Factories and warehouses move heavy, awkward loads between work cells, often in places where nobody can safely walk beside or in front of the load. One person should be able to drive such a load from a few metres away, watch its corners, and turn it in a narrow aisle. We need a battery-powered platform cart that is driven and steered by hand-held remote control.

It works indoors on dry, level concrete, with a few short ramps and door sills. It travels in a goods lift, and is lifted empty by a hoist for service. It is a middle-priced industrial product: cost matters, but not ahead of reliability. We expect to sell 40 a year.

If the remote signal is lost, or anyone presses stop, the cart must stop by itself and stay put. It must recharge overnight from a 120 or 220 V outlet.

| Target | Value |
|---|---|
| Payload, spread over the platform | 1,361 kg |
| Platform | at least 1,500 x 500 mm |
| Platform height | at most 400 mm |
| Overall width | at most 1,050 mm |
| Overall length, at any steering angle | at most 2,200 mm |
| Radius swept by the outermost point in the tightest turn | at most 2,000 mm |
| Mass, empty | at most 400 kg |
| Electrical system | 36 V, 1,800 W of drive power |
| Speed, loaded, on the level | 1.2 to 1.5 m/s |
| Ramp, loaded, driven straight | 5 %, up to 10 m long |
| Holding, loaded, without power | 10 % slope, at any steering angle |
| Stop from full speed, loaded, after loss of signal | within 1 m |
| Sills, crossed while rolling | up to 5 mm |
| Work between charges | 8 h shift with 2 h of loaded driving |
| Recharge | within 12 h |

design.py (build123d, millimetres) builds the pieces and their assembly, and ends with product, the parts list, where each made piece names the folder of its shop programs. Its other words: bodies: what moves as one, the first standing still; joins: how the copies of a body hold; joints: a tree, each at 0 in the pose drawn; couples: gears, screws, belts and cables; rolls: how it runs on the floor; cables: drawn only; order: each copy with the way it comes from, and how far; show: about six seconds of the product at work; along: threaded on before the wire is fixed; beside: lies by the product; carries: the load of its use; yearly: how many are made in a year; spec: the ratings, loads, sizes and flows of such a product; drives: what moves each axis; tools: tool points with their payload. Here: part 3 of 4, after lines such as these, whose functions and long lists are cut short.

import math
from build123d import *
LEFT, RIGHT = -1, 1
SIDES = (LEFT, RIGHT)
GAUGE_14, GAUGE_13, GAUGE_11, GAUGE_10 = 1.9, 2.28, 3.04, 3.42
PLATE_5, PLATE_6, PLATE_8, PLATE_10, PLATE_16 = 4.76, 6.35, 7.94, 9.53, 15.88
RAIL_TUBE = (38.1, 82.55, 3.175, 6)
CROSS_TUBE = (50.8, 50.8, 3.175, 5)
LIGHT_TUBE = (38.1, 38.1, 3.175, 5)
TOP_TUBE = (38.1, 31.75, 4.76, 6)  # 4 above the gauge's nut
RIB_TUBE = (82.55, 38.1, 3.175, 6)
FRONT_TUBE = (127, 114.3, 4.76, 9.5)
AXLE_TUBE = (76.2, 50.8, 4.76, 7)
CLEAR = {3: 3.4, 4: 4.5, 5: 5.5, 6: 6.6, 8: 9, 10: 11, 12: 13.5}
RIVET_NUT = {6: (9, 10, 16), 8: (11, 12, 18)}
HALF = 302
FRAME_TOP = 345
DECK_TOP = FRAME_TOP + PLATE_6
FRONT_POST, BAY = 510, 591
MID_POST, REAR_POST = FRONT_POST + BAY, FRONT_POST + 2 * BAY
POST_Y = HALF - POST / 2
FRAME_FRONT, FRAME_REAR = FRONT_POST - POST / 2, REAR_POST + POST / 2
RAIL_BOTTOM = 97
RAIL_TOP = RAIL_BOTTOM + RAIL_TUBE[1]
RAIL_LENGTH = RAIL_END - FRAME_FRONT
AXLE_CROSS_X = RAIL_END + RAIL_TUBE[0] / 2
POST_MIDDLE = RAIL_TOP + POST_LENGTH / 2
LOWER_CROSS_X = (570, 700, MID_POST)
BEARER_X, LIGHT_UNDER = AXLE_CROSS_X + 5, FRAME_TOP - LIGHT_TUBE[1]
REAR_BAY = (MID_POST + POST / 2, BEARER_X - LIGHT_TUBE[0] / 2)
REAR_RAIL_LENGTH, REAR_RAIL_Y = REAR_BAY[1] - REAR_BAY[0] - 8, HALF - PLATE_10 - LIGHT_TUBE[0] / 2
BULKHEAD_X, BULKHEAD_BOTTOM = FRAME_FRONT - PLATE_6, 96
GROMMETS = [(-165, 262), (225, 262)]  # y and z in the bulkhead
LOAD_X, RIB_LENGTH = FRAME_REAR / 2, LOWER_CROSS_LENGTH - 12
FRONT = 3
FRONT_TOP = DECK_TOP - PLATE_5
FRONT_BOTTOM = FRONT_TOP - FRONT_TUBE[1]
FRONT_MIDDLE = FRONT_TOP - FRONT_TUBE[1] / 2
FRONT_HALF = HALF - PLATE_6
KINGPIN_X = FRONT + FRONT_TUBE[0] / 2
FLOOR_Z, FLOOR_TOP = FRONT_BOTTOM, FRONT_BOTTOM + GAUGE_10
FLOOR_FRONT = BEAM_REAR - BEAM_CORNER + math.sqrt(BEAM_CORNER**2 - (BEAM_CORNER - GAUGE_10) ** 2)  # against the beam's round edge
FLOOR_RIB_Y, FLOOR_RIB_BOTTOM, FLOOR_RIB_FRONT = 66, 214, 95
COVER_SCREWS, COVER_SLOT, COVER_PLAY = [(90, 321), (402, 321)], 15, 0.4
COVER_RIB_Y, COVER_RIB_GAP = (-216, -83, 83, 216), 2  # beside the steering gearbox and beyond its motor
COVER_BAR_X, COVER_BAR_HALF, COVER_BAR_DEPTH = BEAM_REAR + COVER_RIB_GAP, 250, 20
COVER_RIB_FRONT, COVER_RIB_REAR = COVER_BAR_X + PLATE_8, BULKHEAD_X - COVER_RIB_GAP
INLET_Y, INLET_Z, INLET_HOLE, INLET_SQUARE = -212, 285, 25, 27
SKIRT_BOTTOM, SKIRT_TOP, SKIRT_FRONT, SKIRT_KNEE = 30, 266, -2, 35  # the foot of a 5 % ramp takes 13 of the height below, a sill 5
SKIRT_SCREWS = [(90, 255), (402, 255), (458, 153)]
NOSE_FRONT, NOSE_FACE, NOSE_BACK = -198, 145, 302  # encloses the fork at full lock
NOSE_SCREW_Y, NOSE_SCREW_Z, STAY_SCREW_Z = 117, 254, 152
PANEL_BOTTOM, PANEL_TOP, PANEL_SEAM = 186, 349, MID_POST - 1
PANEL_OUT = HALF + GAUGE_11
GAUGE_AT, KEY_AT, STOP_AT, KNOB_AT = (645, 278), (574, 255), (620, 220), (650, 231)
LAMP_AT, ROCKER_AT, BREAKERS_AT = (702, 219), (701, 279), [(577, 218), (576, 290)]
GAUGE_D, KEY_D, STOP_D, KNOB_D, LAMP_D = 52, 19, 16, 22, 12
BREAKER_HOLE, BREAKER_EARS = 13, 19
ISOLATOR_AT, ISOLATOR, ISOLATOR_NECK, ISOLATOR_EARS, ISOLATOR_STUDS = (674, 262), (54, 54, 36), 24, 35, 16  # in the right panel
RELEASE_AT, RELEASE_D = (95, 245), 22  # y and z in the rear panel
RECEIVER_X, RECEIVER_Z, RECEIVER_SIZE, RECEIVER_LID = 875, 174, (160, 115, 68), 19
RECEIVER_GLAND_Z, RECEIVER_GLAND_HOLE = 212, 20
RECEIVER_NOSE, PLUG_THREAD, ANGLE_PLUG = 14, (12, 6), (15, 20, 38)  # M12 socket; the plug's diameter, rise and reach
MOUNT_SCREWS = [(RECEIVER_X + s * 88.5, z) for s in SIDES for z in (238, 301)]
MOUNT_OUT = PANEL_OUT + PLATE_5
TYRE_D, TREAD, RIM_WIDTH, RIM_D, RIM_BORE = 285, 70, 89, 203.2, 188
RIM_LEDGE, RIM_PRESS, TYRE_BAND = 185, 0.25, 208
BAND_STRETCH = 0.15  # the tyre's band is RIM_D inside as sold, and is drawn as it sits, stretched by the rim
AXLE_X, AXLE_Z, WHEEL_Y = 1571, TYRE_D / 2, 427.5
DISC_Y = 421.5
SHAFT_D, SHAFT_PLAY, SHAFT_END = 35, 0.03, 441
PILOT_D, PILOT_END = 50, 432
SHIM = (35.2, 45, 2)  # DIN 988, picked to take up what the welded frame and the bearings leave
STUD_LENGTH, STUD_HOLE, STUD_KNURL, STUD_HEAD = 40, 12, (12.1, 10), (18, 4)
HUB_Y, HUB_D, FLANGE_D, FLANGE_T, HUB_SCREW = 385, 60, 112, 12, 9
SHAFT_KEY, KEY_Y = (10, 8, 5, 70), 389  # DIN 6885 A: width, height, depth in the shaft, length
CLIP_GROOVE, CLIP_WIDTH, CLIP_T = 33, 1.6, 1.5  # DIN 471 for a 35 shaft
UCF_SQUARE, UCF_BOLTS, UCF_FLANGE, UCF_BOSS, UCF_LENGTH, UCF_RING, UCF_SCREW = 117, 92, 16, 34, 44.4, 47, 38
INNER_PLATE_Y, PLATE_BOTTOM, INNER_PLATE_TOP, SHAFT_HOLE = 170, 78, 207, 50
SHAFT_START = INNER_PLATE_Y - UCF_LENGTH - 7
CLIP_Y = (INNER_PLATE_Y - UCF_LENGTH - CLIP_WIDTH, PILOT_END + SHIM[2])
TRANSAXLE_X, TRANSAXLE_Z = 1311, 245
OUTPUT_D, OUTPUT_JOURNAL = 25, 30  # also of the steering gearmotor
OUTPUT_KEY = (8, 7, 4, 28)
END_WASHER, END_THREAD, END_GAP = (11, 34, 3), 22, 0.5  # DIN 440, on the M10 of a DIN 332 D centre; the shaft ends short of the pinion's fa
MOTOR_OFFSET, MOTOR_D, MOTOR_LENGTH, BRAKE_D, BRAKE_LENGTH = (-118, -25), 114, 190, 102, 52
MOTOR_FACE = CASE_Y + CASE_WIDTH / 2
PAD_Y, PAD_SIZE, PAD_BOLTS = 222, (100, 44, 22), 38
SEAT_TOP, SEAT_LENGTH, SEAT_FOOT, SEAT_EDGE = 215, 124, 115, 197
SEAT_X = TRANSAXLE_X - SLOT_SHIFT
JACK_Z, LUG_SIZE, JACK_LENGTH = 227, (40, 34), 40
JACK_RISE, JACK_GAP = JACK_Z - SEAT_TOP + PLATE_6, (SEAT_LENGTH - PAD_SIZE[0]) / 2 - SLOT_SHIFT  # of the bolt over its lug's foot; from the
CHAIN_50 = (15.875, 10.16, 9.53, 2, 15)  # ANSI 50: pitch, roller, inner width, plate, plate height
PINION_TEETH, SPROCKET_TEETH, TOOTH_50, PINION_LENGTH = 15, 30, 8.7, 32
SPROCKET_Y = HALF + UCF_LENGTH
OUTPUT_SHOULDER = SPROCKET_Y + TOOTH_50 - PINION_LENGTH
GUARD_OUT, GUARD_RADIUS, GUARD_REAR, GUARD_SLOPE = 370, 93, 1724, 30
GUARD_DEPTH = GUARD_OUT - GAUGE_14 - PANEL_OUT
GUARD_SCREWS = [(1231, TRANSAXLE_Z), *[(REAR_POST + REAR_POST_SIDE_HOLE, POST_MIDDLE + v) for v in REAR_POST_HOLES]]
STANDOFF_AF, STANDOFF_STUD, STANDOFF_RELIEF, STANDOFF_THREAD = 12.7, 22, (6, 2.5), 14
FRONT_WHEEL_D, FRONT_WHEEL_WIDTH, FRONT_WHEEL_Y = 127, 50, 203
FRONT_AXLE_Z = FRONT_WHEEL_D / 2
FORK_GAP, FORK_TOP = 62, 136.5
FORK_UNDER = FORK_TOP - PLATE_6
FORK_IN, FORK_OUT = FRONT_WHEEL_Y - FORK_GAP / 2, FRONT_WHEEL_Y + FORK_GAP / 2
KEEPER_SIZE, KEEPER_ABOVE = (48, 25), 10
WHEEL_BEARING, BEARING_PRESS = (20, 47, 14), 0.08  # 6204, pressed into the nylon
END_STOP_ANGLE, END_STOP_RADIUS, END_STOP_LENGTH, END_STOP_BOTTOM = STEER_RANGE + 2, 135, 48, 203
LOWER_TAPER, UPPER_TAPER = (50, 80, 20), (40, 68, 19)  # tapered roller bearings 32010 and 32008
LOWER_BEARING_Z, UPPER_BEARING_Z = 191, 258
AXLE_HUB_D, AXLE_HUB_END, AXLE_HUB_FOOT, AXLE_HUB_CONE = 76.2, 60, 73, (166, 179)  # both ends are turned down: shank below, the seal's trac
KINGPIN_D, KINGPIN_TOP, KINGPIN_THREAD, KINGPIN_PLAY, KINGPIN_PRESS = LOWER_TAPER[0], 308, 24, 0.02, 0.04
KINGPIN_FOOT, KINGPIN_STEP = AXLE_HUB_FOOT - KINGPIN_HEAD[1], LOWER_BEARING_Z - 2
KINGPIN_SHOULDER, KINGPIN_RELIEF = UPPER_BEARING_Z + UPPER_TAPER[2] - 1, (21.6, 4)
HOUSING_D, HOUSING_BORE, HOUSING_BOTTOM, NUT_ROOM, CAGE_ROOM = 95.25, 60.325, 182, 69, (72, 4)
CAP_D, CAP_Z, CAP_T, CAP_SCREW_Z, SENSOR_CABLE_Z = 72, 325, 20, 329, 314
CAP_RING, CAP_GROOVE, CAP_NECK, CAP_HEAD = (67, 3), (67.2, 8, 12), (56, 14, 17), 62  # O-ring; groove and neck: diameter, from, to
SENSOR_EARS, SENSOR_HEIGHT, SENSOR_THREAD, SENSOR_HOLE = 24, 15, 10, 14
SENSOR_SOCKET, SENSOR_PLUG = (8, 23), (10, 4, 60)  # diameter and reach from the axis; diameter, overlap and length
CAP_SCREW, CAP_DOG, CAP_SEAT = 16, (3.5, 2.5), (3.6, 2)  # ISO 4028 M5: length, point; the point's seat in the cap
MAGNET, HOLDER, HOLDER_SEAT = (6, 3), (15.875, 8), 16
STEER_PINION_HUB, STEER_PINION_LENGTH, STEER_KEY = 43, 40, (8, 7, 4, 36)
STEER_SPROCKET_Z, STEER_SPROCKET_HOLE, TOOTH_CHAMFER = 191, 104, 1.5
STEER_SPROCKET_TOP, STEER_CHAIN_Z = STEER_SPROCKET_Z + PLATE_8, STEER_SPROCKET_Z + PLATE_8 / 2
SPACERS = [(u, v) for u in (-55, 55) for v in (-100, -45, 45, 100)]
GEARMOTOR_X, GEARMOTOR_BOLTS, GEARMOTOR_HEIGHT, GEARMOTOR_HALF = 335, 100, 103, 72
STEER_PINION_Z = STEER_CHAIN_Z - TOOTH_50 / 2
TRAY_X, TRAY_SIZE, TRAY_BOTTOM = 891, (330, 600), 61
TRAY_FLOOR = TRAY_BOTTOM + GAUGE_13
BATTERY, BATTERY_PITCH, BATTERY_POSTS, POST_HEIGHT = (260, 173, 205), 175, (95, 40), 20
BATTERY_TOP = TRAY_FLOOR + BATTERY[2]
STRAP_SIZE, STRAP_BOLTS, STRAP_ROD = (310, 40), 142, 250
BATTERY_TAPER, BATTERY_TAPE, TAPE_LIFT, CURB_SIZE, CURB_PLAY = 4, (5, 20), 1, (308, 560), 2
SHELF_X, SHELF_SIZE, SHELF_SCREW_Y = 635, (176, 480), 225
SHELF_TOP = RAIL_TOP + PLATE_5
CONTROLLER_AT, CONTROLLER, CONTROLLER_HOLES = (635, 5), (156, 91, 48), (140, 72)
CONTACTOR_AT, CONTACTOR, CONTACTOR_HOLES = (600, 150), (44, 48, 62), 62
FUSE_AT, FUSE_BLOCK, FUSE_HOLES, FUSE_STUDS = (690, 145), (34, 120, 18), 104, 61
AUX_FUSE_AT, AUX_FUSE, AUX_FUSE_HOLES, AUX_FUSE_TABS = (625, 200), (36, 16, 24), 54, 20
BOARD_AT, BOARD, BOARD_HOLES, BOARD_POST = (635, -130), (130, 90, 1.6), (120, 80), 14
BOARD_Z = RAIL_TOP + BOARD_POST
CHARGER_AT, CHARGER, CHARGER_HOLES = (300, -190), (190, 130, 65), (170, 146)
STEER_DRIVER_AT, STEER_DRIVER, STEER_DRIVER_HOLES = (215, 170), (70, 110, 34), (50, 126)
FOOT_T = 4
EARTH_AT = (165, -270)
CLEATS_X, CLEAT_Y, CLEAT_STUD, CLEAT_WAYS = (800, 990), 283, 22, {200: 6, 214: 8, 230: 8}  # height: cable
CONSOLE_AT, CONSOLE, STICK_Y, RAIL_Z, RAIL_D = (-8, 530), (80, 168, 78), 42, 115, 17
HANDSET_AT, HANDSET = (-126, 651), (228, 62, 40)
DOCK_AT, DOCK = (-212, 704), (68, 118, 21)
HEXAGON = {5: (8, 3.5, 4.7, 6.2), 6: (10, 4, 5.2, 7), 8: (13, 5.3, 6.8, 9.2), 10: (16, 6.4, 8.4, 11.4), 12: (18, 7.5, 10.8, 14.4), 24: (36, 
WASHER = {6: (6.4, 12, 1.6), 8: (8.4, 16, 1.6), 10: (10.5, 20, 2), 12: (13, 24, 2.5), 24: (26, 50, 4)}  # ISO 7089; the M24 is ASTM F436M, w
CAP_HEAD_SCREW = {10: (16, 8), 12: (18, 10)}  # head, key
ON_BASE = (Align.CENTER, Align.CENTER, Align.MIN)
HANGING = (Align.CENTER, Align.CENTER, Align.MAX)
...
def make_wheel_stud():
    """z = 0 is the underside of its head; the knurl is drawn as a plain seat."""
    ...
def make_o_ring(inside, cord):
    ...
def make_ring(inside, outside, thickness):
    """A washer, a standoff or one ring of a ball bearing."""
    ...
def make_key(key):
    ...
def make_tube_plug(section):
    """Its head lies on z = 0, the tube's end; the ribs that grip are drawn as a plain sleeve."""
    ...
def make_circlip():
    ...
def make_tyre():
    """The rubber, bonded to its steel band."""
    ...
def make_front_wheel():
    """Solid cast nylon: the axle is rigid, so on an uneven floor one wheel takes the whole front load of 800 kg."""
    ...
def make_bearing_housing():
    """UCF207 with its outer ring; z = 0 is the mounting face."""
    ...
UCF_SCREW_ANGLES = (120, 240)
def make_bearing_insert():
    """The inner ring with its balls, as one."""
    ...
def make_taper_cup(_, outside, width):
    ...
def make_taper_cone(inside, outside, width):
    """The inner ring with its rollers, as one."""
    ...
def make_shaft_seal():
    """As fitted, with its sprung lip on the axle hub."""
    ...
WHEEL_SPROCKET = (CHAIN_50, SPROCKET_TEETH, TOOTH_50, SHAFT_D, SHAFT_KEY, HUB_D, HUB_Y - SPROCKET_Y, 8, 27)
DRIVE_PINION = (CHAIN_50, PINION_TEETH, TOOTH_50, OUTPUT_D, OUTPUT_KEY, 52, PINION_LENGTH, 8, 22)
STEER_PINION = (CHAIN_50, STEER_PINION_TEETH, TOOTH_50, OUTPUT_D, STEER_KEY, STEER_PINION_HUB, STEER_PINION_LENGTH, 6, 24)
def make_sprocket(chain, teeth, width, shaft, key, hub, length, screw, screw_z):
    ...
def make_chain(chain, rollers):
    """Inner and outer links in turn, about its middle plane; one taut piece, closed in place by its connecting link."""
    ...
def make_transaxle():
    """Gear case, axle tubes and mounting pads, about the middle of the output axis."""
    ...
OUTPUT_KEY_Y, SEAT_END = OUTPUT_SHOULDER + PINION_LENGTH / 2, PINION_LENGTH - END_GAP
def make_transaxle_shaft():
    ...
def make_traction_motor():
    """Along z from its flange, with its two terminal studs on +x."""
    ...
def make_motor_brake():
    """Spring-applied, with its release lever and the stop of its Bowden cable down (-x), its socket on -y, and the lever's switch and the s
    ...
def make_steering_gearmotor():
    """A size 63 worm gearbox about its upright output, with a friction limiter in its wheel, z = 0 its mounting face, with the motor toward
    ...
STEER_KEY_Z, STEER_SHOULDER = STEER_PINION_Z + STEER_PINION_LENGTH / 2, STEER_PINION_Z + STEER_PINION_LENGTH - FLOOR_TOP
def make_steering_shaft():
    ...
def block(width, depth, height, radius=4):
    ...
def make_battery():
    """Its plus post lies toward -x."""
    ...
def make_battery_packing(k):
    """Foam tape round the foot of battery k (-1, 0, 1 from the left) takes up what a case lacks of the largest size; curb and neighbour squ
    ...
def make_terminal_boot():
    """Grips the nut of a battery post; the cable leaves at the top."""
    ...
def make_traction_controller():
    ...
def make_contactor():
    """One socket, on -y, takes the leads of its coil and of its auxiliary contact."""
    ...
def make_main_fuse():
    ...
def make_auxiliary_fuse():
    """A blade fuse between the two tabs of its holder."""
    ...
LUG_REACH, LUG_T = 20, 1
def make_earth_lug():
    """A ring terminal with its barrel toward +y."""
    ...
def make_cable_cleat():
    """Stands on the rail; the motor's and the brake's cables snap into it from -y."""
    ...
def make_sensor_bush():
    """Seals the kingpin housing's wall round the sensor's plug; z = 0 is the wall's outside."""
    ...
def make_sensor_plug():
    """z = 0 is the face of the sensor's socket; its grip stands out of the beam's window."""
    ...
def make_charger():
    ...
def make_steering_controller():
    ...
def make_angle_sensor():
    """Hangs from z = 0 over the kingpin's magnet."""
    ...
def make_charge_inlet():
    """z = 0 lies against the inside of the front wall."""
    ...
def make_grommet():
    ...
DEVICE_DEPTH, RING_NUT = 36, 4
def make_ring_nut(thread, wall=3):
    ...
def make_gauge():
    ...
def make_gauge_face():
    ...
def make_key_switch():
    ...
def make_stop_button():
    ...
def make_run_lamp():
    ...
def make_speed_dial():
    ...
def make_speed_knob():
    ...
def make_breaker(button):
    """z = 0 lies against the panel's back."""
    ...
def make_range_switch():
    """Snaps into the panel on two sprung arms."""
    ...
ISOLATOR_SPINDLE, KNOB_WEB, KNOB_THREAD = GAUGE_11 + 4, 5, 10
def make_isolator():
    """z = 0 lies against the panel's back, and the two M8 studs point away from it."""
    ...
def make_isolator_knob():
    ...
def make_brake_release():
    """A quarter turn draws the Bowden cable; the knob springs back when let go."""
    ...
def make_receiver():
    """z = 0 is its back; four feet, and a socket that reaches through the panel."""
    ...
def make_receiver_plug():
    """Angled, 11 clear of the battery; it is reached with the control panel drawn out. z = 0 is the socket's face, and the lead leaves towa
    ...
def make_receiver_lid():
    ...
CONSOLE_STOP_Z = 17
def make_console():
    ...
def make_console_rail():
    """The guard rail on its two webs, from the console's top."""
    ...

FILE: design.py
def make_joystick():
    with BuildPart() as stick:
        add(turned([(0, 0), (50, 0), (50, 4), (42, 6), (44, 10), (32, 13), (34, 17), (22, 20), (24, 23), (13, 26), (11, 34), (15, 36), (15, 40), (9, 44), (0, 44)]))
    return stick.part


def make_toggle():
    with BuildPart() as toggle:
        add(turned([(0, 0), (12, 0), (12, 5), (6, 7), (4, 12), (5, 18), (0, 19)]))
    return toggle.part


def make_mushroom(diameter):
    with BuildPart() as button:
        add(turned([(0, 0), (diameter / 2, 0), (diameter / 2, 8), (diameter, 9), (diameter, 14), (diameter - 4, 16), (0, 16)]))
    return button.part


KEYPAD_DEPTH, HANDSET_STOP_Z = 3, 27


def make_handset():
    length, width, height = HANDSET
    with BuildPart() as case:
        with BuildSketch(Plane.YZ) as section:
            add(box_outline(-width / 2, width / 2, 0, height, 0))
            fillet(section.vertices().group_by(Axis.Y)[0], 18)
            fillet(section.vertices().group_by(Axis.Y)[-1], 4)
        extrude(amount=length / 2, both=True)
        with BuildSketch() as plan:
            Rectangle(length, width + 2)
            fillet(plan.vertices().group_by(Axis.X)[0], 26)
            fillet(plan.vertices().group_by(Axis.X)[-1], 10)
        extrude(amount=height, mode=Mode.INTERSECT)
        with BuildSketch(Plane.XZ):  # the belly rises toward the grip's end
            add(outline([(-length / 2, 0), (-40, 0), (-48, 5), (-length / 2, 6)]))
        extrude(amount=width, both=True, mode=Mode.SUBTRACT)
        with BuildSketch(Plane.XY.offset(height)):
            add(box_outline(-80, 82, 7 - width / 2, width / 2 - 7, 4))
            add(box_outline(-97, -88, 14 - width / 2, width / 2 - 14))
        extrude(amount=-KEYPAD_DEPTH, mode=Mode.SUBTRACT)
        for side in SIDES:
            with BuildSketch(Plane.XZ.offset(side * width / 2)):
                add(box_outline(-length / 2, length / 2, 30, 31, 0))  # seam between the shells
                add(box_outline(83, 84, 0, height, 0))  # seam of the head
                add(outline([(-84, 27), (-76, 16), (78, 16), (78, 27)], 2))  # grip
            extrude(amount=-side, mode=Mode.SUBTRACT)
        with BuildSketch(Plane.XZ):  # brow over the stop button
            add(outline([(84, height), (98, height), (100, height + 9), (94, height + 9)]))
        extrude(amount=width / 2 - 6, both=True)
    return case.part


def make_keypad():
    with BuildPart() as pad:
        add(block(92, 46, 1))
        with GridLocations(22, 26, 4, 2):
            Cone(10, 8, 9, align=ON_BASE)
        with Locations((62, 0)):
            add(block(52, 6, 1, 2))
        with Locations((75, 0)), GridLocations(22, 24, 2, 2):
            add(block(13, 13, 6, 3))
        with Locations((75, 0)), GridLocations(22, 0, 2, 1):
            Box(4, 24, 1, align=ON_BASE)
    return pad.part


def make_battery_dock():
    """The transmitters' battery charger."""
    depth, length, height = DOCK
    with BuildPart() as dock:
        add(block(depth - 4, length - 14, 3))
        with BuildSketch():
            with GridLocations(depth - 12, 0, 2, 1):
                SlotOverall(length, 12, rotation=90)
            add(holes(corners(depth - 12, length - 12), CLEAR[4]), mode=Mode.SUBTRACT)
        extrude(amount=3)
        with BuildSketch(Plane.XY.offset(3)):
            add(box_outline(4 - depth / 2, depth / 2 - 4, -16, length / 2 - 12, 5))
        extrude(amount=height - 3, taper=6)
        with Locations((0, 15, 0)):  # latches of the pack
            add(block(depth - 2, 18, height - 4, 2))
        with Locations((0, 15, height)):
            Box(depth - 28, 44, 6, align=HANGING, mode=Mode.SUBTRACT)
            Box(depth, 12, 4, align=HANGING, mode=Mode.SUBTRACT)
    return dock.part


# ---------------------------------------------------------------- places

UP, DOWN, AHEAD, BEHIND = (0, 0, 1), (0, 0, -1), (-1, 0, 0), (1, 0, 0)


def at(x, y, z, turn=0):
    return Location((x, y, z), (0, 0, turn))


def facing(place, way):
    return Plane(place, z_dir=way).location


def outward(side, x, y, z, turn=0, way=1):
    """On that side, z pointing out (way -1: in), x turned from the cart's +x toward its +z."""
    a = math.radians(turn)
    return Plane((x, side * y, z), x_dir=(math.cos(a), 0, math.sin(a)), z_dir=(0, side * way, 0)).location


def upright(side, x, y, z, thickness):
    """A flat piece on that side with its inner face at y, the same way round on both."""
    return outward(LEFT, x, y if side == LEFT else -y - thickness, z)


def across(x, z):
    return outward(LEFT, x, 0, z)


def lengthwise(x, y, z):
    return Plane((x, y, z), x_dir=(0, 1, 0), z_dir=BEHIND).location


def radial(place, radius, z, angle=0):
    return place * facing((*polar(radius, angle), z), (*polar(1, angle), 0))


def on_washer(place, d):
    return place * Location((0, 0, WASHER[d][2]))


def on_wheel(side, y, way=1):
    return outward(side, AXLE_X, y, AXLE_Z, WHEEL_ANGLE, way)


def on_output(side, y, way=1):
    return outward(side, TRANSAXLE_X, y, TRANSAXLE_Z, PINION_ANGLE, way)


def on_gearmotor(z):
    return at(GEARMOTOR_X, 0, z, STEER_PINION_ANGLE)


def on_front_wheel(side, out, way=1):
    return outward(side, KINGPIN_X, FRONT_WHEEL_Y + out, FRONT_AXLE_Z, way=way)


def on_panel(place, out=0):
    return outward(LEFT, place[0], PANEL_OUT + out, place[1])


def behind_panel(place):
    return on_panel(place, -GAUGE_11 - RING_NUT)


def key_seat(place, shaft, key):
    return place * Location((shaft / 2 - key[2], 0, 0))


POSTS_X = (FRONT_POST, MID_POST, REAR_POST)
BEARINGS = [(side, y, way) for side in SIDES for y, way in ((HALF, 1), (INNER_PLATE_Y, -1))]
BEARING_BOLTS = [outward(side, AXLE_X + u, y, AXLE_Z + v, way=way) for side, y, way in BEARINGS for u, v in corners(UCF_BOLTS, UCF_BOLTS)]
PAD_PLACES = [(TRANSAXLE_X + u, y) for u, y in corners(2 * PAD_BOLTS, 2 * PAD_Y)]
JACKS = [  # each lug's inner face, with z pointing away from what its bolt pushes
    *[lengthwise(TRANSAXLE_X + PAD_SIZE[0] / 2 + JACK_GAP, s * PAD_Y, JACK_Z) for s in SIDES],
    *[at(GEARMOTOR_X, 0, FLOOR_TOP, 180) * lengthwise(GEARMOTOR_HALF + JACK_GAP, -s * GEARMOTOR_BOLTS / 2, JACK_RISE) for s in SIDES],
]
MOTOR_X, MOTOR_Z = TRANSAXLE_X + MOTOR_OFFSET[0], TRANSAXLE_Z + MOTOR_OFFSET[1]
STRAP_PLACES = placed((TRAY_X, 0), corners(2 * STRAP_BOLTS, BATTERY_PITCH))
DECKS = [at(MID_POST, 0, FRAME_TOP, turn) for turn in (180, 0)]

PANEL_FIXINGS = [  # a place on the frame, and how far its cover's face lies from it
    *[(outward(side, x, HALF, z), sheet) for side in SIDES for screws, sheet in ((SIDE_PANEL_SCREWS + DRIVE_PANEL_SCREWS, GAUGE_11), (SKIRT_SCREWS, PLATE_5)) for x, z in screws],
    *[(outward(side, x, HALF, z), COVER_PLAY + PLATE_5) for side in SIDES for x, z in COVER_SCREWS],
    *[(facing((FRAME_REAR, y, z), BEHIND), GAUGE_14) for y, z in REAR_PANEL_SCREWS],
    *[(facing((FRONT, side * NOSE_SCREW_Y, NOSE_SCREW_Z), AHEAD), GAUGE_11) for side in SIDES],
]
PANEL_SCREWS = [place * at(0, 0, out) for place, out in PANEL_FIXINGS]
STAY_SCREW = facing((NOSE_FRONT, 0, STAY_SCREW_Z), AHEAD)
RIVET_NUTS = {
    8: [place for place, _ in PANEL_FIXINGS] + [outward(side, x, HALF, z) for side in SIDES for x, z in GUARD_SCREWS[1:]],
    6: [place * at(x, y, 0) for place in DECKS for x, y in DECK_HOLES] + [at(x, y, RAIL_TOP) for x, y in SHELF_SCREWS],
}
BATTERIES = [at(TRAY_X, k * BATTERY_PITCH, TRAY_FLOOR, 0 if k else 180) for k in (-1, 0, 1)]
CLEAT_STUDS = [(x + CLEAT_STUD, CLEAT_Y) for x in CLEATS_X]
LUG_Z = FLOOR_TOP + HEXAGON[6][2]
STUD_SEATS = [on_wheel(side, DISC_Y) * at(u, v, 0) for side in SIDES for u, v in STUD_PLACES]
FRONT_BEARINGS = [(side, way) for side in SIDES for way in SIDES]
LOWER_BEARING, UPPER_BEARING = facing((KINGPIN_X, 0, LOWER_BEARING_Z + LOWER_TAPER[2]), DOWN), at(KINGPIN_X, 0, UPPER_BEARING_Z)
KINGPIN_WASHER_Z = UPPER_BEARING_Z + UPPER_TAPER[2]
SPACER_ENDS = [facing((KINGPIN_X + u, v, z), way) for z, way in ((STEER_SPROCKET_TOP, UP), (FORK_UNDER, DOWN)) for u, v in SPACERS]
END_STOPS = [at(KINGPIN_X, 0, 0, s * END_STOP_ANGLE) * lengthwise(END_STOP_RADIUS - PLATE_10 / 2, s * (CAP_HEAD_SCREW[12][0] + END_STOP_LENGTH) / 2, END_STOP_BOTTOM) for s in SIDES]
PINION_FACES = [*[on_output(s, OUTPUT_SHOULDER + PINION_LENGTH) for s in SIDES], facing((GEARMOTOR_X, 0, STEER_PINION_Z), DOWN)]
REAR_RAIL_X = sum(REAR_BAY) / 2
ON_ISOLATOR = outward(RIGHT, ISOLATOR_AT[0], HALF, ISOLATOR_AT[1])
ON_RELEASE = facing((FRAME_REAR + GAUGE_14, *RELEASE_AT), BEHIND)
BOOTS = [
    *[place * at(s * BATTERY_POSTS[0], BATTERY_POSTS[1], BATTERY[2]) for place in BATTERIES for s in SIDES],
    *[ON_ISOLATOR * facing((s * ISOLATOR_STUDS, 0, -ISOLATOR[2]), DOWN) for s in SIDES],
]
INLET_X = FRONT + FRONT_TUBE[2]

if __name__ == "__main__":
    rail, top_rail, post, rear_post, post_cap = make_rail(), make_top_rail(), make_post(), make_rear_post(), make_post_cap()
    cross_tube, lower_cross_tube = make_cross_tube(), make_lower_cross_tube()
    outer_plate, inner_plate, seat, lug = make_outer_bearing_plate(), make_inner_bearing_plate(), make_transaxle_seat(), make_jack_lug()
    deck, skirt, drive_panel = make_deck_panel(), make_skirt(), make_drive_panel()
    guard_face, guard_rim, standoff = make_guard_face(), make_guard_rim(), make_guard_standoff()
    shaft, hub, rim, disc, tyre = make_wheel_shaft(), make_wheel_hub(), make_wheel_rim(), make_wheel_disc(), make_tyre()
    tyre_band, plugs = make_ring(RIM_D + BAND_STRETCH, TYRE_BAND, RIM_WIDTH), [make_tube_plug(section) for section in (RAIL_TUBE, CROSS_TUBE)]
    bearing_housing, bearing_insert, circlip = make_bearing_housing(), make_bearing_insert(), make_circlip()
    sprocket, pinion, chain = make_sprocket(*WHEEL_SPROCKET), make_sprocket(*DRIVE_PINION), make_chain(CHAIN_50, DRIVE_ROLLERS)
    output, wheel_key, pinion_key = make_transaxle_shaft(), make_key(SHAFT_KEY), make_key(OUTPUT_KEY)
    leg, keeper, spacer, bush, front_wheel = make_fork_leg(), make_bolt_keeper(), make_sprocket_spacer(), make_axle_bush(), make_front_wheel()
    inner_ring, outer_ring = make_ring(WHEEL_BEARING[0], 28.6, WHEEL_BEARING[2]), make_ring(28.7, *WHEEL_BEARING[1:])
    battery, packing, strap, grommet = make_battery(), make_battery_packing(RIGHT), make_battery_strap(), make_grommet()
    rear_top_rail, post_lug, bearer_lug, rail_screw = make_rear_top_rail(), make_post_lug(), make_bearer_lug(), make_cap_screw(10, 16)
    floor_rib, cover_rib, steering_stop, end_washer, wheel_nut = make_floor_rib(), make_cover_rib(), make_steering_stop(), make_ring(*END_WASHER), make_wheel_nut()
    board_post, joystick, toggle = make_ring(3, STANDOFF_HOLE, BOARD_POST), make_joystick(), make_toggle()
    washer = {d: make_ring(*sizes) for d, sizes in WASHER.items()}
    lock_nut = {d: make_nut(d, locking=True) for d in HEXAGON}
    nut = {d: make_nut(d) for d in (6, 8)}
    rivet_nut = {d: make_rivet_nut(d) for d in RIVET_NUT}
    button = {size: make_button_screw(*size) for size in ((3, 8), (3, 10), (4, 8), (4, 12), (5, 10), (5, 20), (6, 12), (6, 16), (6, 20), (8, 12), (8, 25))}
    bolt = {size: make_bolt(*size) for size in ((8, JACK_LENGTH), (10, 20), (10, 25), (10, 45), (10, 90), (12, 45), (12, 90))}
    set_screw = {size: make_set_screw(*size) for size in ((6, 8), (8, 6), (8, 10))}
    stud = {size: make_stud(*size) for size in ((5, 16), (6, 16), (6, 20))}
    deck_screw, rod, wheel_stud = make_countersunk_screw(25), shank(8, STRAP_ROD), make_wheel_stud()
    shim, boot, cleat = make_ring(*SHIM), make_terminal_boot(), make_cable_cleat()

    assembly = Compound(children=[
        *[lengthwise(FRAME_FRONT + RAIL_LENGTH / 2, s * (HALF - RAIL_TUBE[0] / 2), RAIL_BOTTOM + RAIL_TUBE[1] / 2) * rail for s in SIDES],  # Rail
        *[across(x, RAIL_TOP - LIGHT_TUBE[1] / 2) * lower_cross_tube for x in LOWER_CROSS_X],  # Lower cross tube
        across(AXLE_CROSS_X, RAIL_BOTTOM + RAIL_TUBE[1] / 2) * make_axle_cross_tube(),  # Axle cross tube-1
        across(REAR_POST, RAIL_TOP - CROSS_TUBE[1] / 2) * make_rear_cross_tube(),  # Rear cross tube-1
        *[upright(s, AXLE_X, HALF - PLATE_10, AXLE_Z, PLATE_10) * outer_plate for s in SIDES],  # Outer bearing plate
        *[upright(s, AXLE_X, INNER_PLATE_Y, AXLE_Z, PLATE_10) * inner_plate for s in SIDES],  # Inner bearing plate
        *[at(x, s * POST_Y, POST_MIDDLE, 90 + 90 * s) * post for x in POSTS_X[:2] for s in SIDES],  # Post
        *[Location((REAR_POST, s * POST_Y, POST_MIDDLE), (90 + 90 * s, 0, 0)) * rear_post for s in SIDES],  # Rear post
        *[at(x, s * POST_Y, FRAME_TOP - PLATE_16) * post_cap for x in POSTS_X for s in SIDES],  # Post cap
        *[across(x, FRAME_TOP - CROSS_TUBE[1] / 2) * cross_tube for x in POSTS_X],  # Cross tube
        *[lengthwise(FRONT_POST + BAY / 2, s * (HALF - TOP_TUBE[0] / 2), FRAME_TOP - TOP_TUBE[1] / 2) * top_rail for s in SIDES],  # Top rail
        across(BEARER_X, FRAME_TOP - LIGHT_TUBE[1] / 2) * make_deck_bearer(),  # Deck bearer-1
        *[at(REAR_BAY[0], s * REAR_RAIL_Y, LIGHT_UNDER - PLATE_10) * post_lug for s in SIDES],  # Post lug
        *[at(REAR_BAY[1], s * REAR_RAIL_Y, LIGHT_UNDER - PLATE_10, 180) * bearer_lug for s in SIDES],  # Bearer lug
        *[lengthwise(REAR_RAIL_X, s * REAR_RAIL_Y, FRAME_TOP - LIGHT_TUBE[1] / 2) * rear_top_rail for s in SIDES],  # Rear top rail
        *[at(REAR_RAIL_X + u, s * REAR_RAIL_Y, LIGHT_UNDER + LIGHT_TUBE[2]) * rail_screw for s in SIDES for u in REAR_RAIL_SCREWS],  # Rail screw
        *[at(SEAT_X, s * PAD_Y, SEAT_TOP, 90 - 90 * s) * seat for s in SIDES],  # Transaxle seat
        *[place * lug for place in JACKS],  # Jack lug
        at(TRAY_X, 0, TRAY_BOTTOM) * make_battery_tray(),  # Battery tray-1
        lengthwise(BULKHEAD_X, 0, BULKHEAD_BOTTOM) * make_bulkhead(),  # Bulkhead-1
        upright(LEFT, FRONT, FRONT_HALF, FRONT_BOTTOM, PLATE_6) * make_left_cheek(),  # Left cheek-1
        upright(RIGHT, FRONT, FRONT_HALF, FRONT_BOTTOM, PLATE_6) * make_right_cheek(),  # Right cheek-1
        at(GEARMOTOR_X, 0, FLOOR_Z) * make_front_floor(),  # Front floor-1
        *[upright(s, FLOOR_FRONT, FLOOR_RIB_Y, FLOOR_RIB_BOTTOM, PLATE_6) * floor_rib for s in SIDES],  # Floor rib
        across(KINGPIN_X, FRONT_MIDDLE) * make_front_beam(),  # Front beam-1
        at(KINGPIN_X, 0, HOUSING_BOTTOM) * make_kingpin_housing(),  # Kingpin housing-1
        at(KINGPIN_X, 0, FRONT_BOTTOM) * make_nose_stay(),  # Nose stay-1
        *[place * steering_stop for place in END_STOPS],  # Steering stop
        *[outward(s, AXLE_CROSS_X, HALF, RAIL_BOTTOM + RAIL_TUBE[1] / 2) * plugs[0] for s in SIDES],  # Axle tube plug
        *[outward(s, REAR_POST, HALF, RAIL_TOP - CROSS_TUBE[1] / 2) * plugs[1] for s in SIDES],  # Rear tube plug
        *[place * rivet_nut[8] for place in RIVET_NUTS[8]],  # Large rivet nut
        *[place * rivet_nut[6] for place in RIVET_NUTS[6]],  # Small rivet nut

        *[place * deck for place in DECKS],  # Deck panel
        across(LOAD_X, FRAME_TOP - RIB_TUBE[1] / 2) * make_deck_rib(),  # Deck rib-1
        *[place * at(x, y, PLATE_6) * deck_screw for place in DECKS for x, y in DECK_HOLES],  # Deck screw
        at(KINGPIN_X, 0, DECK_TOP) * make_front_cover(),  # Front cover-1
        *[upright(RIGHT, COVER_RIB_FRONT, y - PLATE_8 / 2, FRONT_TOP, PLATE_8) * cover_rib for y in COVER_RIB_Y],  # Cover rib
        lengthwise(COVER_BAR_X, 0, FRONT_TOP) * make_cover_bar(),  # Cover bar-1
        at(0, 0, FRONT_BOTTOM) * make_nose(),  # Nose-1
        *[upright(s, 0, HALF, SKIRT_BOTTOM, PLATE_5) * skirt for s in SIDES],  # Skirt
        upright(LEFT, FRONT_POST, HALF, PANEL_BOTTOM, GAUGE_11) * make_control_panel(),  # Control panel-1
        upright(RIGHT, FRONT_POST, HALF, PANEL_BOTTOM, GAUGE_11) * make_side_panel(),  # Side panel-1
        *[upright(s, MID_POST, HALF, PANEL_BOTTOM, GAUGE_11) * drive_panel for s in SIDES],  # Drive panel
        lengthwise(FRAME_REAR, 0, PANEL_BOTTOM) * make_rear_panel(),  # Rear panel-1
        *[place * washer[8] for place in PANEL_SCREWS],  # Panel washer
        *[on_washer(place, 8) * button[8, 25] for place in PANEL_SCREWS],  # Panel screw
        STAY_SCREW * washer[8],  # Stay washer-1
        on_washer(STAY_SCREW, 8) * button[8, 12],  # Stay screw-1
        *[upright(s, TRANSAXLE_X, PANEL_OUT, TRANSAXLE_Z, GUARD_DEPTH) * guard_rim for s in SIDES],  # Guard rim
        *[upright(s, TRANSAXLE_X, GUARD_OUT - GAUGE_14, TRANSAXLE_Z, GAUGE_14) * guard_face for s in SIDES],  # Guard face
        *[outward(s, x, PANEL_OUT, z) * standoff for s in SIDES for x, z in GUARD_SCREWS],  # Guard standoff
        *[outward(s, GUARD_SCREWS[0][0], HALF, GUARD_SCREWS[0][1], way=-1) * lock_nut[8] for s in SIDES],  # Standoff nut
        *[outward(s, x, GUARD_OUT, z) * button[6, 12] for s in SIDES for x, z in GUARD_SCREWS],  # Guard screw

        *[outward(s, AXLE_X, y, AXLE_Z, way=way) * bearing_housing for s, y, way in BEARINGS],  # Flange bearing
        *[on_wheel(s, y, way) * bearing_insert for s, y, way in BEARINGS],  # Bearing insert
        *[radial(on_wheel(s, y, way), SHAFT_D / 2 + 6, UCF_SCREW, a) * set_screw[8, 6] for s, y, way in BEARINGS for a in UCF_SCREW_ANGLES],  # Insert screw
        *[place * at(0, 0, UCF_FLANGE) * bolt[12, 45] for place in BEARING_BOLTS],  # Bearing bolt
        *[place * facing((0, 0, -PLATE_10), DOWN) * lock_nut[12] for place in BEARING_BOLTS],  # Bearing nut
        *[on_wheel(s, SHAFT_START) * shaft for s in SIDES],  # Wheel shaft
        *[on_wheel(s, y + (CLIP_WIDTH - CLIP_T) / 2) * circlip for s in SIDES for y in CLIP_Y],  # Circlip
        *[key_seat(on_wheel(s, KEY_Y), SHAFT_D, SHAFT_KEY) * wheel_key for s in SIDES],  # Wheel key
        *[on_wheel(s, SPROCKET_Y) * sprocket for s in SIDES],  # Wheel sprocket
        *[radial(on_wheel(s, SPROCKET_Y), key_top(SHAFT_D, SHAFT_KEY) + 10, WHEEL_SPROCKET[-1]) * set_screw[8, 10] for s in SIDES],  # Sprocket screw
        *[on_wheel(s, HUB_Y) * hub for s in SIDES],  # Wheel hub
        *[radial(on_wheel(s, HUB_Y), key_top(SHAFT_D, SHAFT_KEY) + 10, HUB_SCREW) * set_screw[8, 10] for s in SIDES],  # Hub screw
        *[place * facing((0, 0, -FLANGE_T), DOWN) * wheel_stud for place in STUD_SEATS],  # Wheel stud
        *[on_wheel(s, PILOT_END) * shim for s in SIDES],  # Hub shim
        *[on_wheel(s, DISC_Y) * disc for s in SIDES],  # Wheel disc
        *[on_wheel(s, DISC_Y - RIM_STEP) * rim for s in SIDES],  # Wheel rim
        *[on_wheel(s, DISC_Y - RIM_STEP) * tyre for s in SIDES],  # Tyre
        *[on_wheel(s, DISC_Y - RIM_STEP) * tyre_band for s in SIDES],  # Tyre band
        *[place * at(0, 0, PLATE_6) * washer[10] for place in STUD_SEATS],  # Wheel washer
        *[on_washer(place * at(0, 0, PLATE_6), 10) * wheel_nut for place in STUD_SEATS],  # Wheel nut

        at(TRANSAXLE_X, 0, TRANSAXLE_Z) * make_transaxle(),  # Transaxle-1
        outward(RIGHT, MOTOR_X, MOTOR_FACE, MOTOR_Z, 90) * make_traction_motor(),  # Traction motor-1
        outward(RIGHT, MOTOR_X, MOTOR_FACE + MOTOR_LENGTH, MOTOR_Z, 90) * make_motor_brake(),  # Motor brake-1
        *[on_output(s, 0) * output for s in SIDES],  # Transaxle shaft
        *[at(x, y, SEAT_TOP + PAD_SIZE[2]) * bolt[10, 45] for x, y in PAD_PLACES],  # Transaxle bolt
        *[facing((x, y, SEAT_TOP - PLATE_6), DOWN) * washer[10] for x, y in PAD_PLACES],  # Transaxle washer
        *[on_washer(facing((x, y, SEAT_TOP - PLATE_6), DOWN), 10) * lock_nut[10] for x, y in PAD_PLACES],  # Transaxle nut
        *[place * at(0, 0, JACK_LENGTH - JACK_GAP) * bolt[8, JACK_LENGTH] for place in JACKS],  # Jack bolt
        *[place * at(0, 0, PLATE_10) * nut[8] for place in JACKS],  # Jack nut
        *[key_seat(on_output(s, OUTPUT_KEY_Y), OUTPUT_D, OUTPUT_KEY) * pinion_key for s in SIDES],  # Pinion key
        *[on_output(s, SPROCKET_Y + TOOTH_50, -1) * pinion for s in SIDES],  # Drive pinion
        *[radial(on_output(s, SPROCKET_Y + TOOTH_50, -1), key_top(OUTPUT_D, OUTPUT_KEY) + 10, DRIVE_PINION[-1]) * set_screw[8, 10] for s in SIDES],  # Pinion screw
        *[place * end_washer for place in PINION_FACES],  # Shaft end washer
        *[place * at(0, 0, END_WASHER[2]) * bolt[10, 20] for place in PINION_FACES],  # Shaft end screw
        *[upright(s, AXLE_X, SPROCKET_Y + TOOTH_50 / 2, AXLE_Z, 0) * chain for s in SIDES],  # Drive chain
        ON_RELEASE * make_brake_release(),  # Brake release-1
        ON_RELEASE * at(0, 0, -GAUGE_14 - RING_NUT) * make_ring_nut(RELEASE_D),  # Brake release nut-1

        at(KINGPIN_X, 0, FRONT_AXLE_Z) * make_axle_plate(),  # Axle plate-1
        across(KINGPIN_X, FORK_UNDER - AXLE_TUBE[1] / 2) * make_axle_beam(),  # Axle beam-1
        *[upright(s, KINGPIN_X, FORK_IN - PLATE_6, FRONT_AXLE_Z, PLATE_6) * leg for s in SIDES],  # Fork leg
        *[upright(s, KINGPIN_X, FORK_OUT + PLATE_6, FRONT_AXLE_Z + KEEPER_ABOVE, PLATE_5) * keeper for s in SIDES],  # Bolt keeper
        at(KINGPIN_X, 0, AXLE_HUB_FOOT) * make_axle_hub(),  # Axle hub-1
        at(KINGPIN_X, 0, KINGPIN_FOOT) * make_kingpin(),  # Kingpin-1
        *[at(KINGPIN_X + u, v, FORK_TOP) * spacer for u, v in SPACERS],  # Sprocket spacer
        at(KINGPIN_X, 0, STEER_SPROCKET_Z) * make_steering_sprocket(),  # Steering sprocket-1
        *[place * washer[10] for place in SPACER_ENDS],  # Spacer washer
        *[on_washer(place, 10) * bolt[10, 90] for place in SPACER_ENDS[:len(SPACERS)]],  # Spacer bolt
        *[on_washer(place, 10) * lock_nut[10] for place in SPACER_ENDS[len(SPACERS):]],  # Spacer nut
        at(KINGPIN_X + END_STOP_RADIUS, 0, STEER_SPROCKET_TOP) * make_cap_screw(12, 25),  # Stop screw-1
        facing((KINGPIN_X + END_STOP_RADIUS, 0, STEER_SPROCKET_Z), DOWN) * lock_nut[12],  # Stop nut-1
        *[on_front_wheel(s, 0) * front_wheel for s in SIDES],  # Front wheel
        *[on_front_wheel(s, way * FRONT_WHEEL_WIDTH / 2, -way) * outer_ring for s, way in FRONT_BEARINGS],  # Wheel bearing outer ring
        *[on_front_wheel(s, way * FRONT_WHEEL_WIDTH / 2, -way) * inner_ring for s, way in FRONT_BEARINGS],  # Wheel bearing inner ring
        *[on_front_wheel(s, way * FORK_GAP / 2, -way) * bush for s, way in FRONT_BEARINGS],  # Axle bush
        *[on_front_wheel(s, FORK_GAP / 2 + PLATE_6) * bolt[12, 90] for s in SIDES],  # Axle bolt
        *[on_front_wheel(s, -FORK_GAP / 2 - PLATE_6, -1) * lock_nut[12] for s in SIDES],  # Axle nut
        LOWER_BEARING * make_taper_cup(*LOWER_TAPER),  # Kingpin bearing cup-1
        LOWER_BEARING * make_taper_cone(*LOWER_TAPER),  # Kingpin bearing cone-1
        UPPER_BEARING * make_taper_cup(*UPPER_TAPER),  # Upper bearing cup-1
        UPPER_BEARING * make_taper_cone(*UPPER_TAPER),  # Upper bearing cone-1
        at(KINGPIN_X, 0, HOUSING_BOTTOM) * make_shaft_seal(),  # Kingpin seal-1
        at(KINGPIN_X, 0, KINGPIN_WASHER_Z) * washer[24],  # Kingpin washer-1
        on_washer(at(KINGPIN_X, 0, KINGPIN_WASHER_Z), 24) * lock_nut[24],  # Kingpin nut-1
        at(KINGPIN_X, 0, KINGPIN_TOP - HOLDER[1]) * make_magnet_holder(),  # Magnet holder-1
        at(KINGPIN_X, 0, KINGPIN_TOP - MAGNET[1]) * turned([(0, 0), (MAGNET[0], 0), MAGNET, (0, MAGNET[1])]),  # Sensor magnet-1
        at(KINGPIN_X, 0, CAP_Z) * make_sensor_cap(),  # Sensor cap-1
        at(KINGPIN_X, 0, CAP_Z + (CAP_GROOVE[1] + CAP_GROOVE[2]) / 2) * make_o_ring(*CAP_RING),  # Cap O-ring-1
        radial(at(KINGPIN_X, 0, 0), HOUSING_D / 2, SENSOR_CABLE_Z) * make_sensor_bush(),  # Sensor cable bush-1
        at(KINGPIN_X, 0, CAP_Z) * make_angle_sensor(),  # Angle sensor-1
        radial(at(KINGPIN_X, 0, 0), SENSOR_SOCKET[1], SENSOR_CABLE_Z) * make_sensor_plug(),  # Sensor plug-1
        *[facing((KINGPIN_X, s * SENSOR_EARS, CAP_Z - FOOT_T), DOWN) * button[4, 12] for s in SIDES],  # Sensor screw
        radial(at(KINGPIN_X, 0, 0), (CAP_D - CAP_PLAY) / 2 - CAP_SEAT[1] + CAP_SCREW, CAP_SCREW_Z) * make_dog_screw(),  # Cap screw-1
        at(GEARMOTOR_X, 0, FLOOR_TOP) * make_steering_gearmotor(),  # Steering gearmotor-1
        on_gearmotor(FLOOR_TOP) * make_steering_shaft(),  # Steering shaft-1
        *[facing((x, y, FLOOR_Z), DOWN) * washer[10] for x, y in GEARMOTOR_SCREWS],  # Gearmotor washer

        *[on_washer(facing((x, y, FLOOR_Z), DOWN), 10) * bolt[10, 25] for x, y in GEARMOTOR_SCREWS],  # Gearmotor bolt
        key_seat(on_gearmotor(STEER_KEY_Z), OUTPUT_D, STEER_KEY) * make_key(STEER_KEY),  # Steering key-1
        on_gearmotor(STEER_PINION_Z) * make_sprocket(*STEER_PINION),  # Steering pinion-1
        radial(on_gearmotor(STEER_PINION_Z), key_top(OUTPUT_D, STEER_KEY) + 8, STEER_PINION[-1]) * set_screw[6, 8],  # Steering pinion screw-1
        at(KINGPIN_X, 0, STEER_CHAIN_Z) * make_chain(CHAIN_50, STEER_ROLLERS),  # Steering chain-1

        *[place * battery for place in BATTERIES],  # Battery
        *[at(TRAY_X, s * BATTERY_PITCH, TRAY_FLOOR + TAPE_LIFT, 90 - 90 * s) * packing for s in SIDES],  # Outer packing
        at(TRAY_X, 0, TRAY_FLOOR + TAPE_LIFT) * make_battery_packing(0),  # Middle packing-1
        ON_ISOLATOR * make_isolator(),  # Isolator-1
        ON_ISOLATOR * at(0, 0, ISOLATOR_SPINDLE) * make_isolator_knob(),  # Isolator knob-1
        ON_ISOLATOR * at(0, 0, ISOLATOR_SPINDLE + KNOB_WEB) * button[4, 12],  # Knob screw-1
        *[outward(RIGHT, x, PANEL_OUT, z) * button[5, 10] for x, z in ISOLATOR_SCREWS],  # Isolator screw
        *[place * boot for place in BOOTS],  # Terminal boot
        *[at(TRAY_X, s * BATTERY_PITCH / 2, BATTERY_TOP) * strap for s in SIDES],  # Battery strap
        at(TRAY_X, 0, TRAY_FLOOR) * make_battery_curb(),  # Battery curb-1
        *[at(x, y, TRAY_BOTTOM - 12 + STRAP_ROD) * rod for x, y in STRAP_PLACES],  # Strap rod
        *[facing((x, y, TRAY_BOTTOM), DOWN) * lock_nut[8] for x, y in STRAP_PLACES],  # Tray nut
        *[at(x, y, TRAY_FLOOR + PLATE_5) * nut[8] for x, y in STRAP_PLACES],  # Curb nut
        *[at(x, y, BATTERY_TOP + PLATE_6) * lock_nut[8] for x, y in STRAP_PLACES],  # Strap nut
        at(SHELF_X, 0, RAIL_TOP) * make_electrics_shelf(),  # Electrics shelf-1
        *[at(x, y, SHELF_TOP) * button[6, 20] for x, y in SHELF_SCREWS],  # Shelf screw
        at(*CONTROLLER_AT, SHELF_TOP) * make_traction_controller(),  # Traction controller-1
        at(*CONTACTOR_AT, SHELF_TOP) * make_contactor(),  # Contactor-1
        at(*FUSE_AT, SHELF_TOP) * make_main_fuse(),  # Main fuse-1
        at(*AUX_FUSE_AT, SHELF_TOP) * make_auxiliary_fuse(),  # Auxiliary fuse-1
        *[at(x, y, RAIL_TOP) * stud[5, 16] for x, y in SHELF_STUDS],  # Shelf stud
        *[at(x, y, SHELF_TOP + FOOT_T) * lock_nut[5] for x, y in SHELF_STUDS],  # Shelf nut
        *[at(x, y, RAIL_TOP) * board_post for x, y in BOARD_SCREWS],  # Board standoff
        at(*BOARD_AT, BOARD_Z) * make_interface_board(),  # Interface board-1
        *[at(x, y, BOARD_Z + BOARD[2]) * button[3, 8] for x, y in BOARD_SCREWS],  # Board screw
        at(*CHARGER_AT, FLOOR_TOP) * make_charger(),  # Charger-1
        at(*STEER_DRIVER_AT, FLOOR_TOP) * make_steering_controller(),  # Steering controller-1
        *[at(x, y, FLOOR_Z) * stud[5, 16] for x, y in FLOOR_STUDS],  # Floor stud
        *[at(x, y, FLOOR_TOP + FOOT_T) * lock_nut[5] for x, y in FLOOR_STUDS],  # Floor nut
        at(*EARTH_AT, FLOOR_Z) * stud[6, 20],  # Earth stud-1
        at(*EARTH_AT, FLOOR_TOP) * nut[6],  # Earth base nut-1
        at(*EARTH_AT, LUG_Z) * make_earth_lug(),  # Earth lug-1
        at(*EARTH_AT, LUG_Z + LUG_T) * lock_nut[6],  # Earth nut-1
        *[at(x, CLEAT_Y, RAIL_TOP) * cleat for x in CLEATS_X],  # Cable cleat
        *[at(x, y, RAIL_TOP) * stud[6, 16] for x, y in CLEAT_STUDS],  # Cleat stud
        *[at(x, y, RAIL_TOP + FOOT_T) * lock_nut[6] for x, y in CLEAT_STUDS],  # Cleat nut
        Plane((INLET_X, INLET_Y, INLET_Z), x_dir=UP, z_dir=AHEAD).location * make_charge_inlet(),  # Charge inlet-1
        *[facing((FRONT, y, z), AHEAD) * button[3, 10] for y, z in placed((INLET_Y, INLET_Z), corners(INLET_SQUARE, INLET_SQUARE))],  # Inlet screw
        *[lengthwise(BULKHEAD_X, y, z) * grommet for y, z in GROMMETS],  # Grommet

        on_panel(GAUGE_AT) * make_gauge(),  # Battery gauge-1
        on_panel(GAUGE_AT, 2) * make_gauge_face(),  # Gauge face-1
        behind_panel(GAUGE_AT) * make_ring_nut(GAUGE_D, 5),  # Gauge nut-1
        on_panel(KEY_AT) * make_key_switch(),  # Key switch-1
        behind_panel(KEY_AT) * make_ring_nut(KEY_D),  # Key switch nut-1
        on_panel(STOP_AT) * make_stop_button(),  # Stop button-1
        behind_panel(STOP_AT) * make_ring_nut(STOP_D),  # Stop button nut-1
        on_panel(KNOB_AT) * make_speed_dial(),  # Speed dial-1
        on_panel(KNOB_AT, 1.5) * make_speed_knob(),  # Speed knob-1
        behind_panel(KNOB_AT) * make_ring_nut(KNOB_D),  # Speed dial nut-1
        on_panel(LAMP_AT) * make_run_lamp(),  # Run lamp-1
        behind_panel(LAMP_AT) * make_ring_nut(LAMP_D),  # Run lamp nut-1
        on_panel(ROCKER_AT) * make_range_switch(),  # Range switch-1
        on_panel(BREAKERS_AT[0], -GAUGE_11) * make_breaker(9),  # Steering breaker-1
        on_panel(BREAKERS_AT[1], -GAUGE_11) * make_breaker(2),  # Control breaker-1
        *[on_panel(place) * button[4, 8] for place in BREAKER_SCREWS],  # Breaker screw
        on_panel((RECEIVER_X, RECEIVER_Z)) * make_receiver_plate(),  # Receiver plate-1
        *[on_panel(place, PLATE_5) * button[6, 16] for place in MOUNT_SCREWS],  # Receiver plate screw
        *[outward(LEFT, x, HALF, z, way=-1) * lock_nut[6] for x, z in MOUNT_SCREWS],  # Receiver plate nut
        on_panel((RECEIVER_X, RECEIVER_Z), PLATE_5) * make_receiver(),  # Receiver-1
        on_panel((RECEIVER_X, RECEIVER_Z), PLATE_5 + RECEIVER_SIZE[2] - RECEIVER_LID) * make_receiver_lid(),  # Receiver lid-1
        *[on_panel(place, PLATE_5 + FOOT_T) * button[5, 20] for place in RECEIVER_SCREWS],  # Receiver screw
        *[outward(LEFT, x, HALF, z, way=-1) * lock_nut[5] for x, z in RECEIVER_SCREWS],  # Receiver nut
        outward(LEFT, RECEIVER_X, MOUNT_OUT - RECEIVER_NOSE, RECEIVER_GLAND_Z, way=-1) * make_receiver_plug(),  # Receiver plug-1

        at(*CONSOLE_AT, 0) * make_console(),  # Console-1
        at(*CONSOLE_AT, CONSOLE[2]) * make_console_rail(),  # Console rail-1
        *[at(CONSOLE_AT[0], CONSOLE_AT[1] + s * STICK_Y, CONSOLE[2]) * joystick for s in SIDES],  # Joystick
        *[at(CONSOLE_AT[0] + s * 14, CONSOLE_AT[1], CONSOLE[2]) * toggle for s in SIDES],  # Console toggle
        outward(LEFT, CONSOLE_AT[0], CONSOLE[1] / 2 - 12 - CONSOLE_AT[1], CONSOLE_STOP_Z) * make_mushroom(22),  # Console stop button-1
        at(*HANDSET_AT, 0) * make_handset(),  # Handset-1
        at(HANDSET_AT[0] - 31, HANDSET_AT[1], HANDSET[2] - KEYPAD_DEPTH) * make_keypad(),  # Handset keypad-1
        facing((HANDSET_AT[0] + HANDSET[0] / 2, HANDSET_AT[1], HANDSET_STOP_Z), BEHIND) * make_mushroom(20),  # Handset stop button-1
        at(*DOCK_AT, 0) * make_battery_dock(),  # Battery dock-1
    ])


# ---------------------------------------------------------------- product

BLACK, YELLOW, OCHRE = "#222222 paint", "#cfd01c paint", "#b0923a plastic"
STEEL, WELDABLE = "mild steel S235", "structural steel S355"


def copies(name, first, last=None):
    return [f"{name}-{k}" for k in range(first, (last or first) + 1)]


def of_side(name, side, each=1):
    """The copies of a piece that has so many on each side, the left ones first."""
    first = 1 if side == LEFT else each + 1
    return copies(name, first, first + each - 1)


def one(name, side):
    return of_side(name, side)[0]


def made(finish, *names, material=STEEL, **more):
    return {name: {"folder": name.lower().replace(" ", "_"), "material": material, "finish": finish, **more} for name in names}


def bought(what, *names, **more):
    return {name: {"bought": what, **more} for name in names}


def thread(d, pitch, start, end, male=False):
    return {"male": male, "d": d, "pitch": pitch, "from": list(start), "to": list(end)}


def set_screw_thread(chain, teeth, width, shaft, key, hub, length, screw, screw_z):
    return [thread(screw, {6: 1, 8: 1.25}[screw], (hub / 2, 0, screw_z), (key_top(shaft, key) + 0.3, 0, screw_z))]


def flush_rivet_nut(name, d, pitch, grams):
    length = RIVET_NUT[d][2]
    return bought(f"knurled flush rivet nut M{d}, grip 3 to 6.5", name, material=STEEL, finish="zinc steel", grams=grams, threads=[thread(d, pitch, (0, 0, -length / 2), (0, 0, -length))])


def panel_mounted(name, what, barrel, finish, grams):
    return {
        **bought(what, name, finish=finish, grams=grams, threads=[thread(barrel, 1, (0, 0, -1), (0, 0, -16), male=True)]),
        **bought(f"panel ring nut M{barrel}x1", f"{name.replace('Battery g', 'G')} nut", finish="black plastic", grams=3, threads=[thread(barrel, 1, (0, 0, 0), (0, 0, RING_NUT))]),
    }


TRANSAXLE = "differential transaxle gearmotor 18:1, DC motor 36 V 1500 W 3240 rpm, with 16 N m holding brake, release lever switch and Hall speed pickup"
TYRE = "solid press-on tyre 285 x 89 for an 8 in rim, non-marking"
GEARMOTOR = "worm gearmotor size 63, 100:1, DC motor 36 V 300 W with thermal cut-out, 28 rpm, 55 N m, tapered roller output bearings, built-in torque limiter set to 225 N m"
STEERING_CONTROLLER = (
    "steering position controller 36 V 20 A, set to 17 A and folding back to 10 A, with separate logic supply, enable input, neutral-start interlock, "
    "hold-to-run rate command, taught zero, angle output and ready contact"
)
ISOLATOR_SWITCH = "battery isolator switch 48 V 200 A, lockable knob"
GAUGE, SPEED_DIAL = "battery gauge 36 V 0.5 W, 52 mm", "panel potentiometer 10k, 22 mm, with dial and knob"
RECEIVER, CONSOLE_UNIT, HANDSET_UNIT = "radio receiver 36 V 3 W with stop relay and two proportional outputs", "two-stick radio transmitter with stop button and battery", "push-button radio transmitter with stop button and battery"
BREAKER_THREADS = [thread(4, 0.7, (side * BREAKER_EARS, 0, 0), (side * BREAKER_EARS, 0, -FOOT_T)) for side in SIDES]

PIECES = {
    **made(BLACK, "Rail", "Lower cross tube", "Axle cross tube", "Rear cross tube", "Post", "Rear post", "Cross tube", "Top rail", "Deck bearer", "Front beam"),
    **made(BLACK, "Rear top rail", "Post lug", "Bearer lug", "Deck rib", "Floor rib", "Steering stop"),
    **made(BLACK, "Outer bearing plate", "Inner bearing plate", "Post cap", "Transaxle seat", "Jack lug", "Battery tray", "Bulkhead", "Left cheek", "Right cheek", "Front floor", "Nose stay"),
    **made(BLACK, "Deck panel", "Front cover", "Control panel", "Side panel", "Receiver plate", "Battery strap", "Battery curb"),
    **made(YELLOW, "Nose", "Skirt", "Drive panel", "Rear panel", "Guard rim", "Guard face"),
    **made(BLACK, "Axle plate", "Axle beam", "Fork leg", "Bolt keeper"),
    **made("#303030 paint", "Wheel disc", "Wheel rim"),
    **made(BLACK, "Kingpin housing", "Axle hub", material=WELDABLE),
    **made("zinc steel", "Kingpin", material="alloy steel 42CrMo4", threads=[thread(KINGPIN_THREAD, 1.5, (0, 0, KINGPIN_TOP - KINGPIN_FOOT), (0, 0, KINGPIN_SHOULDER + KINGPIN_RELIEF[1] - KINGPIN_FOOT), male=True)]),
    **made("zinc steel", "Steering sprocket", material=WELDABLE),
    **made("zinc steel", "Wheel shaft", material="alloy steel 42CrMo4"),
    **made("zinc steel", "Wheel hub", material="steel C45"),
    **made("zinc steel", "Sprocket spacer", "Axle bush", material="free-cutting steel 11SMnPb30"),
    **made("zinc steel", "Guard standoff", material="free-cutting steel 11SMnPb30", threads=[thread(8, 1.25, (0, 0, -STANDOFF_RELIEF[1]), (0, 0, -STANDOFF_STUD), male=True)]),
    **made(BLACK, "Sensor cap", material="aluminium 6061-T6"),
    **made("aluminium", "Magnet holder", material="aluminium 6061-T6"),
    **made("aluminium", "Electrics shelf", material="aluminium 5052-H32"),
    **made("green plastic", "Interface board", material="FR4"),
    **made(BLACK, "Cover rib", "Cover bar"),

    # Set screws, shaft end screws, rail screws, the gearmotor's bolts and the screws of the covers go in with medium threadlocker.
    **bought("ISO10642 M6x25", "Deck screw", finish="blackened steel"),
    **bought("ISO7380 M8x25", "Panel screw", finish="zinc steel"),
    **bought("ISO7380 M8x12", "Stay screw", finish="zinc steel"),
    **bought("ISO7380 M6x20", "Shelf screw", finish="zinc steel"),
    **bought("ISO7380 M6x12", "Guard screw", finish="zinc steel"),
    **bought("ISO7380 M6x16", "Receiver plate screw", finish="blackened steel"),
    **bought("ISO7380 M5x20", "Receiver screw", finish="zinc steel"),
    **bought("ISO7380 M5x10", "Isolator screw", finish="zinc steel"),
    **bought("ISO7380 M4x12", "Sensor screw", "Knob screw"),
    **bought("ISO7380 M4x8", "Breaker screw", finish="blackened steel"),
    **bought("ISO7380 M3x10", "Inlet screw", finish="blackened steel"),
    **bought("ISO7380 M3x8", "Board screw"),
    **bought("ISO4017 M12x90", "Axle bolt"),
    **bought("ISO4017 M12x45", "Bearing bolt"),
    **bought("ISO4017 M10x90", "Spacer bolt"),
    **bought("ISO4017 M10x45", "Transaxle bolt"),
    **bought("ISO4017 M10x20", "Shaft end screw"),
    **bought("ISO4762 M12x25", "Stop screw"),
    **bought("ISO4762 M10x16", "Rail screw"),
    **bought("knurled press-in wheel stud M10x40, grade 10.9", "Wheel stud", material="bolt steel 23MnB4", finish="zinc steel", grams=35,
             threads=[thread(10, 1.5, (0, 0, -FLANGE_T), (0, 0, -STUD_LENGTH), male=True)]),
    **bought("weld stud ISO 13918 M6x16", "Cleat stud", material=STEEL, finish="steel", grams=4, threads=[thread(6, 1, (0, 0, 1), (0, 0, 16), male=True)]),
    **bought("STUD M6x20", "Earth stud"),
